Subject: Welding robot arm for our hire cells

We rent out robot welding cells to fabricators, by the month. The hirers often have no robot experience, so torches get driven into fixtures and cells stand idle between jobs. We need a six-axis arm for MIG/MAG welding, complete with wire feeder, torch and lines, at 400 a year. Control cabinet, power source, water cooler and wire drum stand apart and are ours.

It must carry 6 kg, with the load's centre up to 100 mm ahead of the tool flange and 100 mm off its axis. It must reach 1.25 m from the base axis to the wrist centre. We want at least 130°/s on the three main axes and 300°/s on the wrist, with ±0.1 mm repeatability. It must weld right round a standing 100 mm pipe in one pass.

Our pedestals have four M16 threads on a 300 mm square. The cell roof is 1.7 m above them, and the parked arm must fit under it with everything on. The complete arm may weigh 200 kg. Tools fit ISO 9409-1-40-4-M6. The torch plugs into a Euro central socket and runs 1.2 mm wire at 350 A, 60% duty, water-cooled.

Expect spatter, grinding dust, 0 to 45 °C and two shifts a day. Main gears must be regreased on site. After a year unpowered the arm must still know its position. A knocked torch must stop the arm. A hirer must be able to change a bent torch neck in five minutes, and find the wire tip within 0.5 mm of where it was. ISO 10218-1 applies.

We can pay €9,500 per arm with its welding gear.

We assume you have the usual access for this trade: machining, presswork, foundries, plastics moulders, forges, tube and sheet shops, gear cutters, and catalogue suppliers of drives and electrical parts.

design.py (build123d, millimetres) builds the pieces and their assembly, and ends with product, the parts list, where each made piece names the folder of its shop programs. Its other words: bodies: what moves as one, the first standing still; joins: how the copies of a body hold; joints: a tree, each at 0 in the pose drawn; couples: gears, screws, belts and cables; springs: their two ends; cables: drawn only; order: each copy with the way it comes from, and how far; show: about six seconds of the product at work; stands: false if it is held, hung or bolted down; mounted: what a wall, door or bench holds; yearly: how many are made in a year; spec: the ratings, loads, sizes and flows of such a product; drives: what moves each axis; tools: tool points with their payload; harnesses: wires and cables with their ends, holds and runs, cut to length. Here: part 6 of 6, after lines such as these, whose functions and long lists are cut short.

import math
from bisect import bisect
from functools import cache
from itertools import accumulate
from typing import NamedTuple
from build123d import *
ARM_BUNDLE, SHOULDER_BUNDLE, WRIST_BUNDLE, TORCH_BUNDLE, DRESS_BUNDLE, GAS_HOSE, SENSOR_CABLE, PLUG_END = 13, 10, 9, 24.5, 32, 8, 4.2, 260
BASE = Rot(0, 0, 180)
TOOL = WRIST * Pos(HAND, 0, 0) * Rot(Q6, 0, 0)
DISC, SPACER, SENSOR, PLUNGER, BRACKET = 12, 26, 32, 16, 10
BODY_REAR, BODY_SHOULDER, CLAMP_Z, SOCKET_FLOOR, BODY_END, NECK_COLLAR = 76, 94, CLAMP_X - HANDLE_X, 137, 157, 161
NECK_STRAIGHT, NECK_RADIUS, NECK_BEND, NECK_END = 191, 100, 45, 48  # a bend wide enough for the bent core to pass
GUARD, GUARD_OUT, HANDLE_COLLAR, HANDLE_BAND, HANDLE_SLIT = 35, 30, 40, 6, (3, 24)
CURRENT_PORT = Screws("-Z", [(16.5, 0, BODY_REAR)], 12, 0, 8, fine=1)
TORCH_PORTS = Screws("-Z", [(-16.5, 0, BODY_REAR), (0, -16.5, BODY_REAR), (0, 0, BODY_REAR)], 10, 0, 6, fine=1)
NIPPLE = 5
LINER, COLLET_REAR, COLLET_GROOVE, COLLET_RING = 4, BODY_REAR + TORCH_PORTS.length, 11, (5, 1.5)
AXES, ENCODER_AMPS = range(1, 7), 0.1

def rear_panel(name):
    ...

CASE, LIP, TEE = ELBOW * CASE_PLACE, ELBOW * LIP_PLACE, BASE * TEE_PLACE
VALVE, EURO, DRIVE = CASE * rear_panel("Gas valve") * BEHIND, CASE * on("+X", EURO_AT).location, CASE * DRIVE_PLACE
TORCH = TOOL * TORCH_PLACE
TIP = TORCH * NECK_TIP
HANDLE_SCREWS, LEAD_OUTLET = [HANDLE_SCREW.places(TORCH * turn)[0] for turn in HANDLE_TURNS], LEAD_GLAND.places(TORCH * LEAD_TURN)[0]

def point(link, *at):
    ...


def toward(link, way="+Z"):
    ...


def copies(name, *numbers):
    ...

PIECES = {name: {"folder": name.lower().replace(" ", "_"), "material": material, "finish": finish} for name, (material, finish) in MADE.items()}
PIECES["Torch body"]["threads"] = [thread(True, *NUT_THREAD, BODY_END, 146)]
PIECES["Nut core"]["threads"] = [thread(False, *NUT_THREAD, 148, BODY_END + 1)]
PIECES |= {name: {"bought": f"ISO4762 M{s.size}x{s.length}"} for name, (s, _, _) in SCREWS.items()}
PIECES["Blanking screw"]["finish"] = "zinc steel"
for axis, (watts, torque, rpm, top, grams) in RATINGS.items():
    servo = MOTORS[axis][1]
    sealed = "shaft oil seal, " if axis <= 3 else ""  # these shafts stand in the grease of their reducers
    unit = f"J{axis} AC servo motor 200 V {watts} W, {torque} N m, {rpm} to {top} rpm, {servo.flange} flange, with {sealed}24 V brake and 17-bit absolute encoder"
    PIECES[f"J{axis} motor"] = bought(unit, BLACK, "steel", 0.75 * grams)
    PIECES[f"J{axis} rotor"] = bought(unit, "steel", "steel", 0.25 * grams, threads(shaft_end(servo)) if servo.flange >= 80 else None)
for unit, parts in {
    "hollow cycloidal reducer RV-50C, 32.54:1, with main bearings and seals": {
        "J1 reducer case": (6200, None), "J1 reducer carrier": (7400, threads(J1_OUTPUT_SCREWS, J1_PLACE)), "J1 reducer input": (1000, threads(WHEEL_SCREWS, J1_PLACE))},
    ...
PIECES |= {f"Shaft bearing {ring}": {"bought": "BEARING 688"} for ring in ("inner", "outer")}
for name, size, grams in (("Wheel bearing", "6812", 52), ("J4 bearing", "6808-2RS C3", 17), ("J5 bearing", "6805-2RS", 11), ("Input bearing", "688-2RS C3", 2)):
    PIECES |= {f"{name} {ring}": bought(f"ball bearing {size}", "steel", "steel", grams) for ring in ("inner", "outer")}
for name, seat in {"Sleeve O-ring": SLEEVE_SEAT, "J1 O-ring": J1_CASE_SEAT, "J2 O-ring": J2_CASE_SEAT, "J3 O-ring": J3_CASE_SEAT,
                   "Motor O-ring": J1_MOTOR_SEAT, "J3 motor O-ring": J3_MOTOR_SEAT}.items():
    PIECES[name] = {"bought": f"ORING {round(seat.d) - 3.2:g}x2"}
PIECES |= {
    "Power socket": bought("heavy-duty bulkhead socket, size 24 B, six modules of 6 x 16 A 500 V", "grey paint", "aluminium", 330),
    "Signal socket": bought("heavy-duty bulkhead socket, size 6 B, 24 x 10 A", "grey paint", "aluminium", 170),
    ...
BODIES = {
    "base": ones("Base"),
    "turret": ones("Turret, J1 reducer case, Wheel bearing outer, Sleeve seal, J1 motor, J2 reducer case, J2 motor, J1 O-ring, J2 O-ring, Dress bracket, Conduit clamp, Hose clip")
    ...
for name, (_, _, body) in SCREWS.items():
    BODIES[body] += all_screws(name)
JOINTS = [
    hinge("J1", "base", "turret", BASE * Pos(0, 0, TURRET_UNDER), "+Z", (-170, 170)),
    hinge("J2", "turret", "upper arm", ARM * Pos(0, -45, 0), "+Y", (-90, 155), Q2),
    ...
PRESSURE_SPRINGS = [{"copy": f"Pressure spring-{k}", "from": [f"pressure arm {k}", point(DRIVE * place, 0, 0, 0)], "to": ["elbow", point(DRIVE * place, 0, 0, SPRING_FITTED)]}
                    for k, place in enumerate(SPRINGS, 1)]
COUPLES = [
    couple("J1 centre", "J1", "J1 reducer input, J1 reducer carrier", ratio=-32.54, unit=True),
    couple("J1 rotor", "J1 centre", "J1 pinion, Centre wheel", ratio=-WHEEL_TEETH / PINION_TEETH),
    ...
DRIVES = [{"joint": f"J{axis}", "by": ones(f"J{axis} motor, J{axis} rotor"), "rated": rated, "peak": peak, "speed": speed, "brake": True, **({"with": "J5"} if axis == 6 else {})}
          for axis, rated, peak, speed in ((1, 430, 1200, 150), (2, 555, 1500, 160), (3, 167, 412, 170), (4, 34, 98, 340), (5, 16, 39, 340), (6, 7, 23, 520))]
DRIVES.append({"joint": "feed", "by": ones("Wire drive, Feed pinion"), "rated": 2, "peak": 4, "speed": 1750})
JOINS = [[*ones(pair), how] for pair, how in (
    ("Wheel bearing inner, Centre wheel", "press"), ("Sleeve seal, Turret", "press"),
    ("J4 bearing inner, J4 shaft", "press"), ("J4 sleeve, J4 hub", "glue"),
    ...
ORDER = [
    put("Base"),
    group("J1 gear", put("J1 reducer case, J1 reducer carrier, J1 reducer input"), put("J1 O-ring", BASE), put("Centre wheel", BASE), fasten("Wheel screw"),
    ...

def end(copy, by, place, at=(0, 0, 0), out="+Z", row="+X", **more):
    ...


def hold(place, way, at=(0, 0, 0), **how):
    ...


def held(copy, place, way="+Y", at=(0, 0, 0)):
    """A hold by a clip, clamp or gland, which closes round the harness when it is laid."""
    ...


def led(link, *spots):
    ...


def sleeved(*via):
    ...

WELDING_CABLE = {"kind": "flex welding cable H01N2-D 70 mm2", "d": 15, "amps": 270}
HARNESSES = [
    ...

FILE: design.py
    # Two slim power cables share the current, one in the water's way in and one in its way out, so that the bundle can wind round the wrist.
    # Each line ends on its own nipple. The pair runs unbroken from the plug's control pins to the shock sensor, with a slack bow so that the torch can give way
    {"name": "Torch cable", "after": "Torch plug-1",
     "holds": {"guard": hold(EURO, "+Z", (0, 0, PLUG_END - 10), by="Torch plug-1"), "handle": held("Cable guard", TORCH, "+Z", (0, 0, HANDLE_BAND)) | {"after": "@handle"},
               "outlet": held("Lead gland", LEAD_OUTLET, "+Z", (0, 0, 4)) | {"after": "@handle"}},
     "ends": {"plug": end("Torch plug", "fitting", EURO, (0, 0, 100), pitch=1, fitted_in_place=True), "pins": end("Torch plug", "solder", EURO, (0, 8, 100), pitch=2),
              "sensor": end("Shock sensor", "M8 3", TOOL, (DISC + SPACER + 10, 0, -42), "-Z", fitted_in_place=True, after="@handle"),
              **{name: end(nipple, "fitting", place, (0, 0, NIPPLE), fitted_in_place=True) for name, nipple, place in zip(
                  ("current", "water", "gas", "liner"), ["Current nipple", *copies("Hose nipple", 1, 2, 3)], CURRENT_PORT.places(TORCH) + TORCH_PORTS.places(TORCH))}},
     "runs": [["plug", PLUG_END - 110, "guard"], ["pins", PLUG_END - 109.5, "guard"], *(["handle", length, name] for name, length in {"current": 68, "water": 68, "gas": 69, "liner": 65, "outlet": 70}.items()),
              ["outlet", 140, *led(TORCH, (-52, 44, 44), (-44, 42, 12), (-16, 44, 6)), "sensor"],
              sleeved("guard", 1240, *led(BASE, (710, 60, 1150), (710, 190, 1070), (630, 270, 970), (550, 240, 860), (530, 130, 790), (600, 60, 770), (690, 80, 790)), "handle")],
     "cables": [*({"kind": kind, "d": d, "from": "plug", "to": to, **({"amps": amps} if amps else {})} for to, kind, d, amps in (
         *((to, "water-cooled flex robot power cable 250 A", 8, WELDING_CABLE["amps"] / 2) for to in ("current", "water")),
         ("liner", "black robot wire liner hose 12x5", 12, 0), ("gas", "black robot gas hose 10x5", 10, 0))),
         {"kind": "2x0.25 robot cable", "from": "pins", "to": "sensor", "cores": [["SHOCK1", "1", "1", "brown", 0.01], ["SHOCK2", "2", "3", "blue", 0.01]]}]},
]
# The liner, 2 x 4 mm in a gas-tight jacket and crimped in its collet, that leads the wire through body and neck to the contact tip; the gas flows round it
NECK_LINER = {"d": LINER, "finish": "steel", "through": [["tool", point(place, 0, 0, z), toward(place)] for place, z in ((TORCH, BODY_REAR), (TORCH, NECK_STRAIGHT), (TIP, -NECK_END), (TIP, 25))]}
# The Bowden conduit that brings the welding wire from its drum
WIRE_CONDUIT = {"d": 7, "finish": "black plastic", "through": [
    ["elbow", point(CASE * rear_panel("Wire inlet"), 0, 0, 22), toward(CASE, "-X")], ["elbow", point(BASE, -160, 40, 1390), toward(BASE, (-0.7, 0.3, -1))],
    ["elbow", point(BASE, -220, 100, 1143), toward(BASE, "-Z")], ["turret", point(BASE, -100, 130, 540), toward(BASE, "-Z")],
    ["turret", point(BASE, -140, 235, 285), toward(BASE, "-X")]]}


def pose(angles, feed, seconds, **more):
    return {"move": {**{f"J{axis}": angle for axis, angle in zip(AXES, angles)}, "feed": feed}, "seconds": seconds, **more}


SHOW = [pose((-89, 14, -6, 4, 2, -22), 0, 1), pose((-74, 14, -6, 4, -5, -9), 800, 0.6, steady=True), pose((-60, 20, -14, 0, -10, 7), 1600, 0.6, steady=True),
        pose((-25, 0, -22, -30, 0, -110), 1600, 0.6), pose((1, 9, -14, -30, 17, -212), 1600, 0.6),
        *(pose(angles, 1600 + 600 * k, 0.45, steady=True) for k, angles in enumerate((
            (-2, 6, -10, -30, 16, -114), (0, 2, -6, -30, 16, -22), (2, 6, -10, -30, 16, 70), (-1, 9, -14, -30, 17, 168)), 1)),
        pose((0, 0, -12, -20, 5, 90), 4000, 0.5), pose((0, 0, 0, 0, 0, 0), 4000, 0.6)]
product = {
    "name": "SR6C six-axis arc welding robot",
    "yearly": 400,
    "pieces": PIECES, "bodies": BODIES, "joins": JOINS, "joints": JOINTS, "couples": COUPLES, "drives": DRIVES, "springs": PRESSURE_SPRINGS, "order": ORDER,
    "harnesses": HARNESSES, "cables": [WIRE_CONDUIT, NECK_LINER],
    "tools": [{"on": "Tool flange-1", "at": point(TOOL, 0, 0, 0), "payload_kg": 6}],
    "stands": False, "mounted": ["Base-1"],
    "spec": {"grams": 160000,
             "flows": [{"of": "shielding gas", "bar": 0.2, "in": point(TORCH, *TORCH_PORTS.spots[1]), "out": point(TIP, 5.5, 0, 59), "bore": 2},
                       {"of": "water", "bar": 3, "in": point(TORCH, *TORCH_PORTS.spots[0]), "out": point(TORCH, *CURRENT_PORT.spots[0]), "bore": 2.5}]},
    "show": SHOW,
}
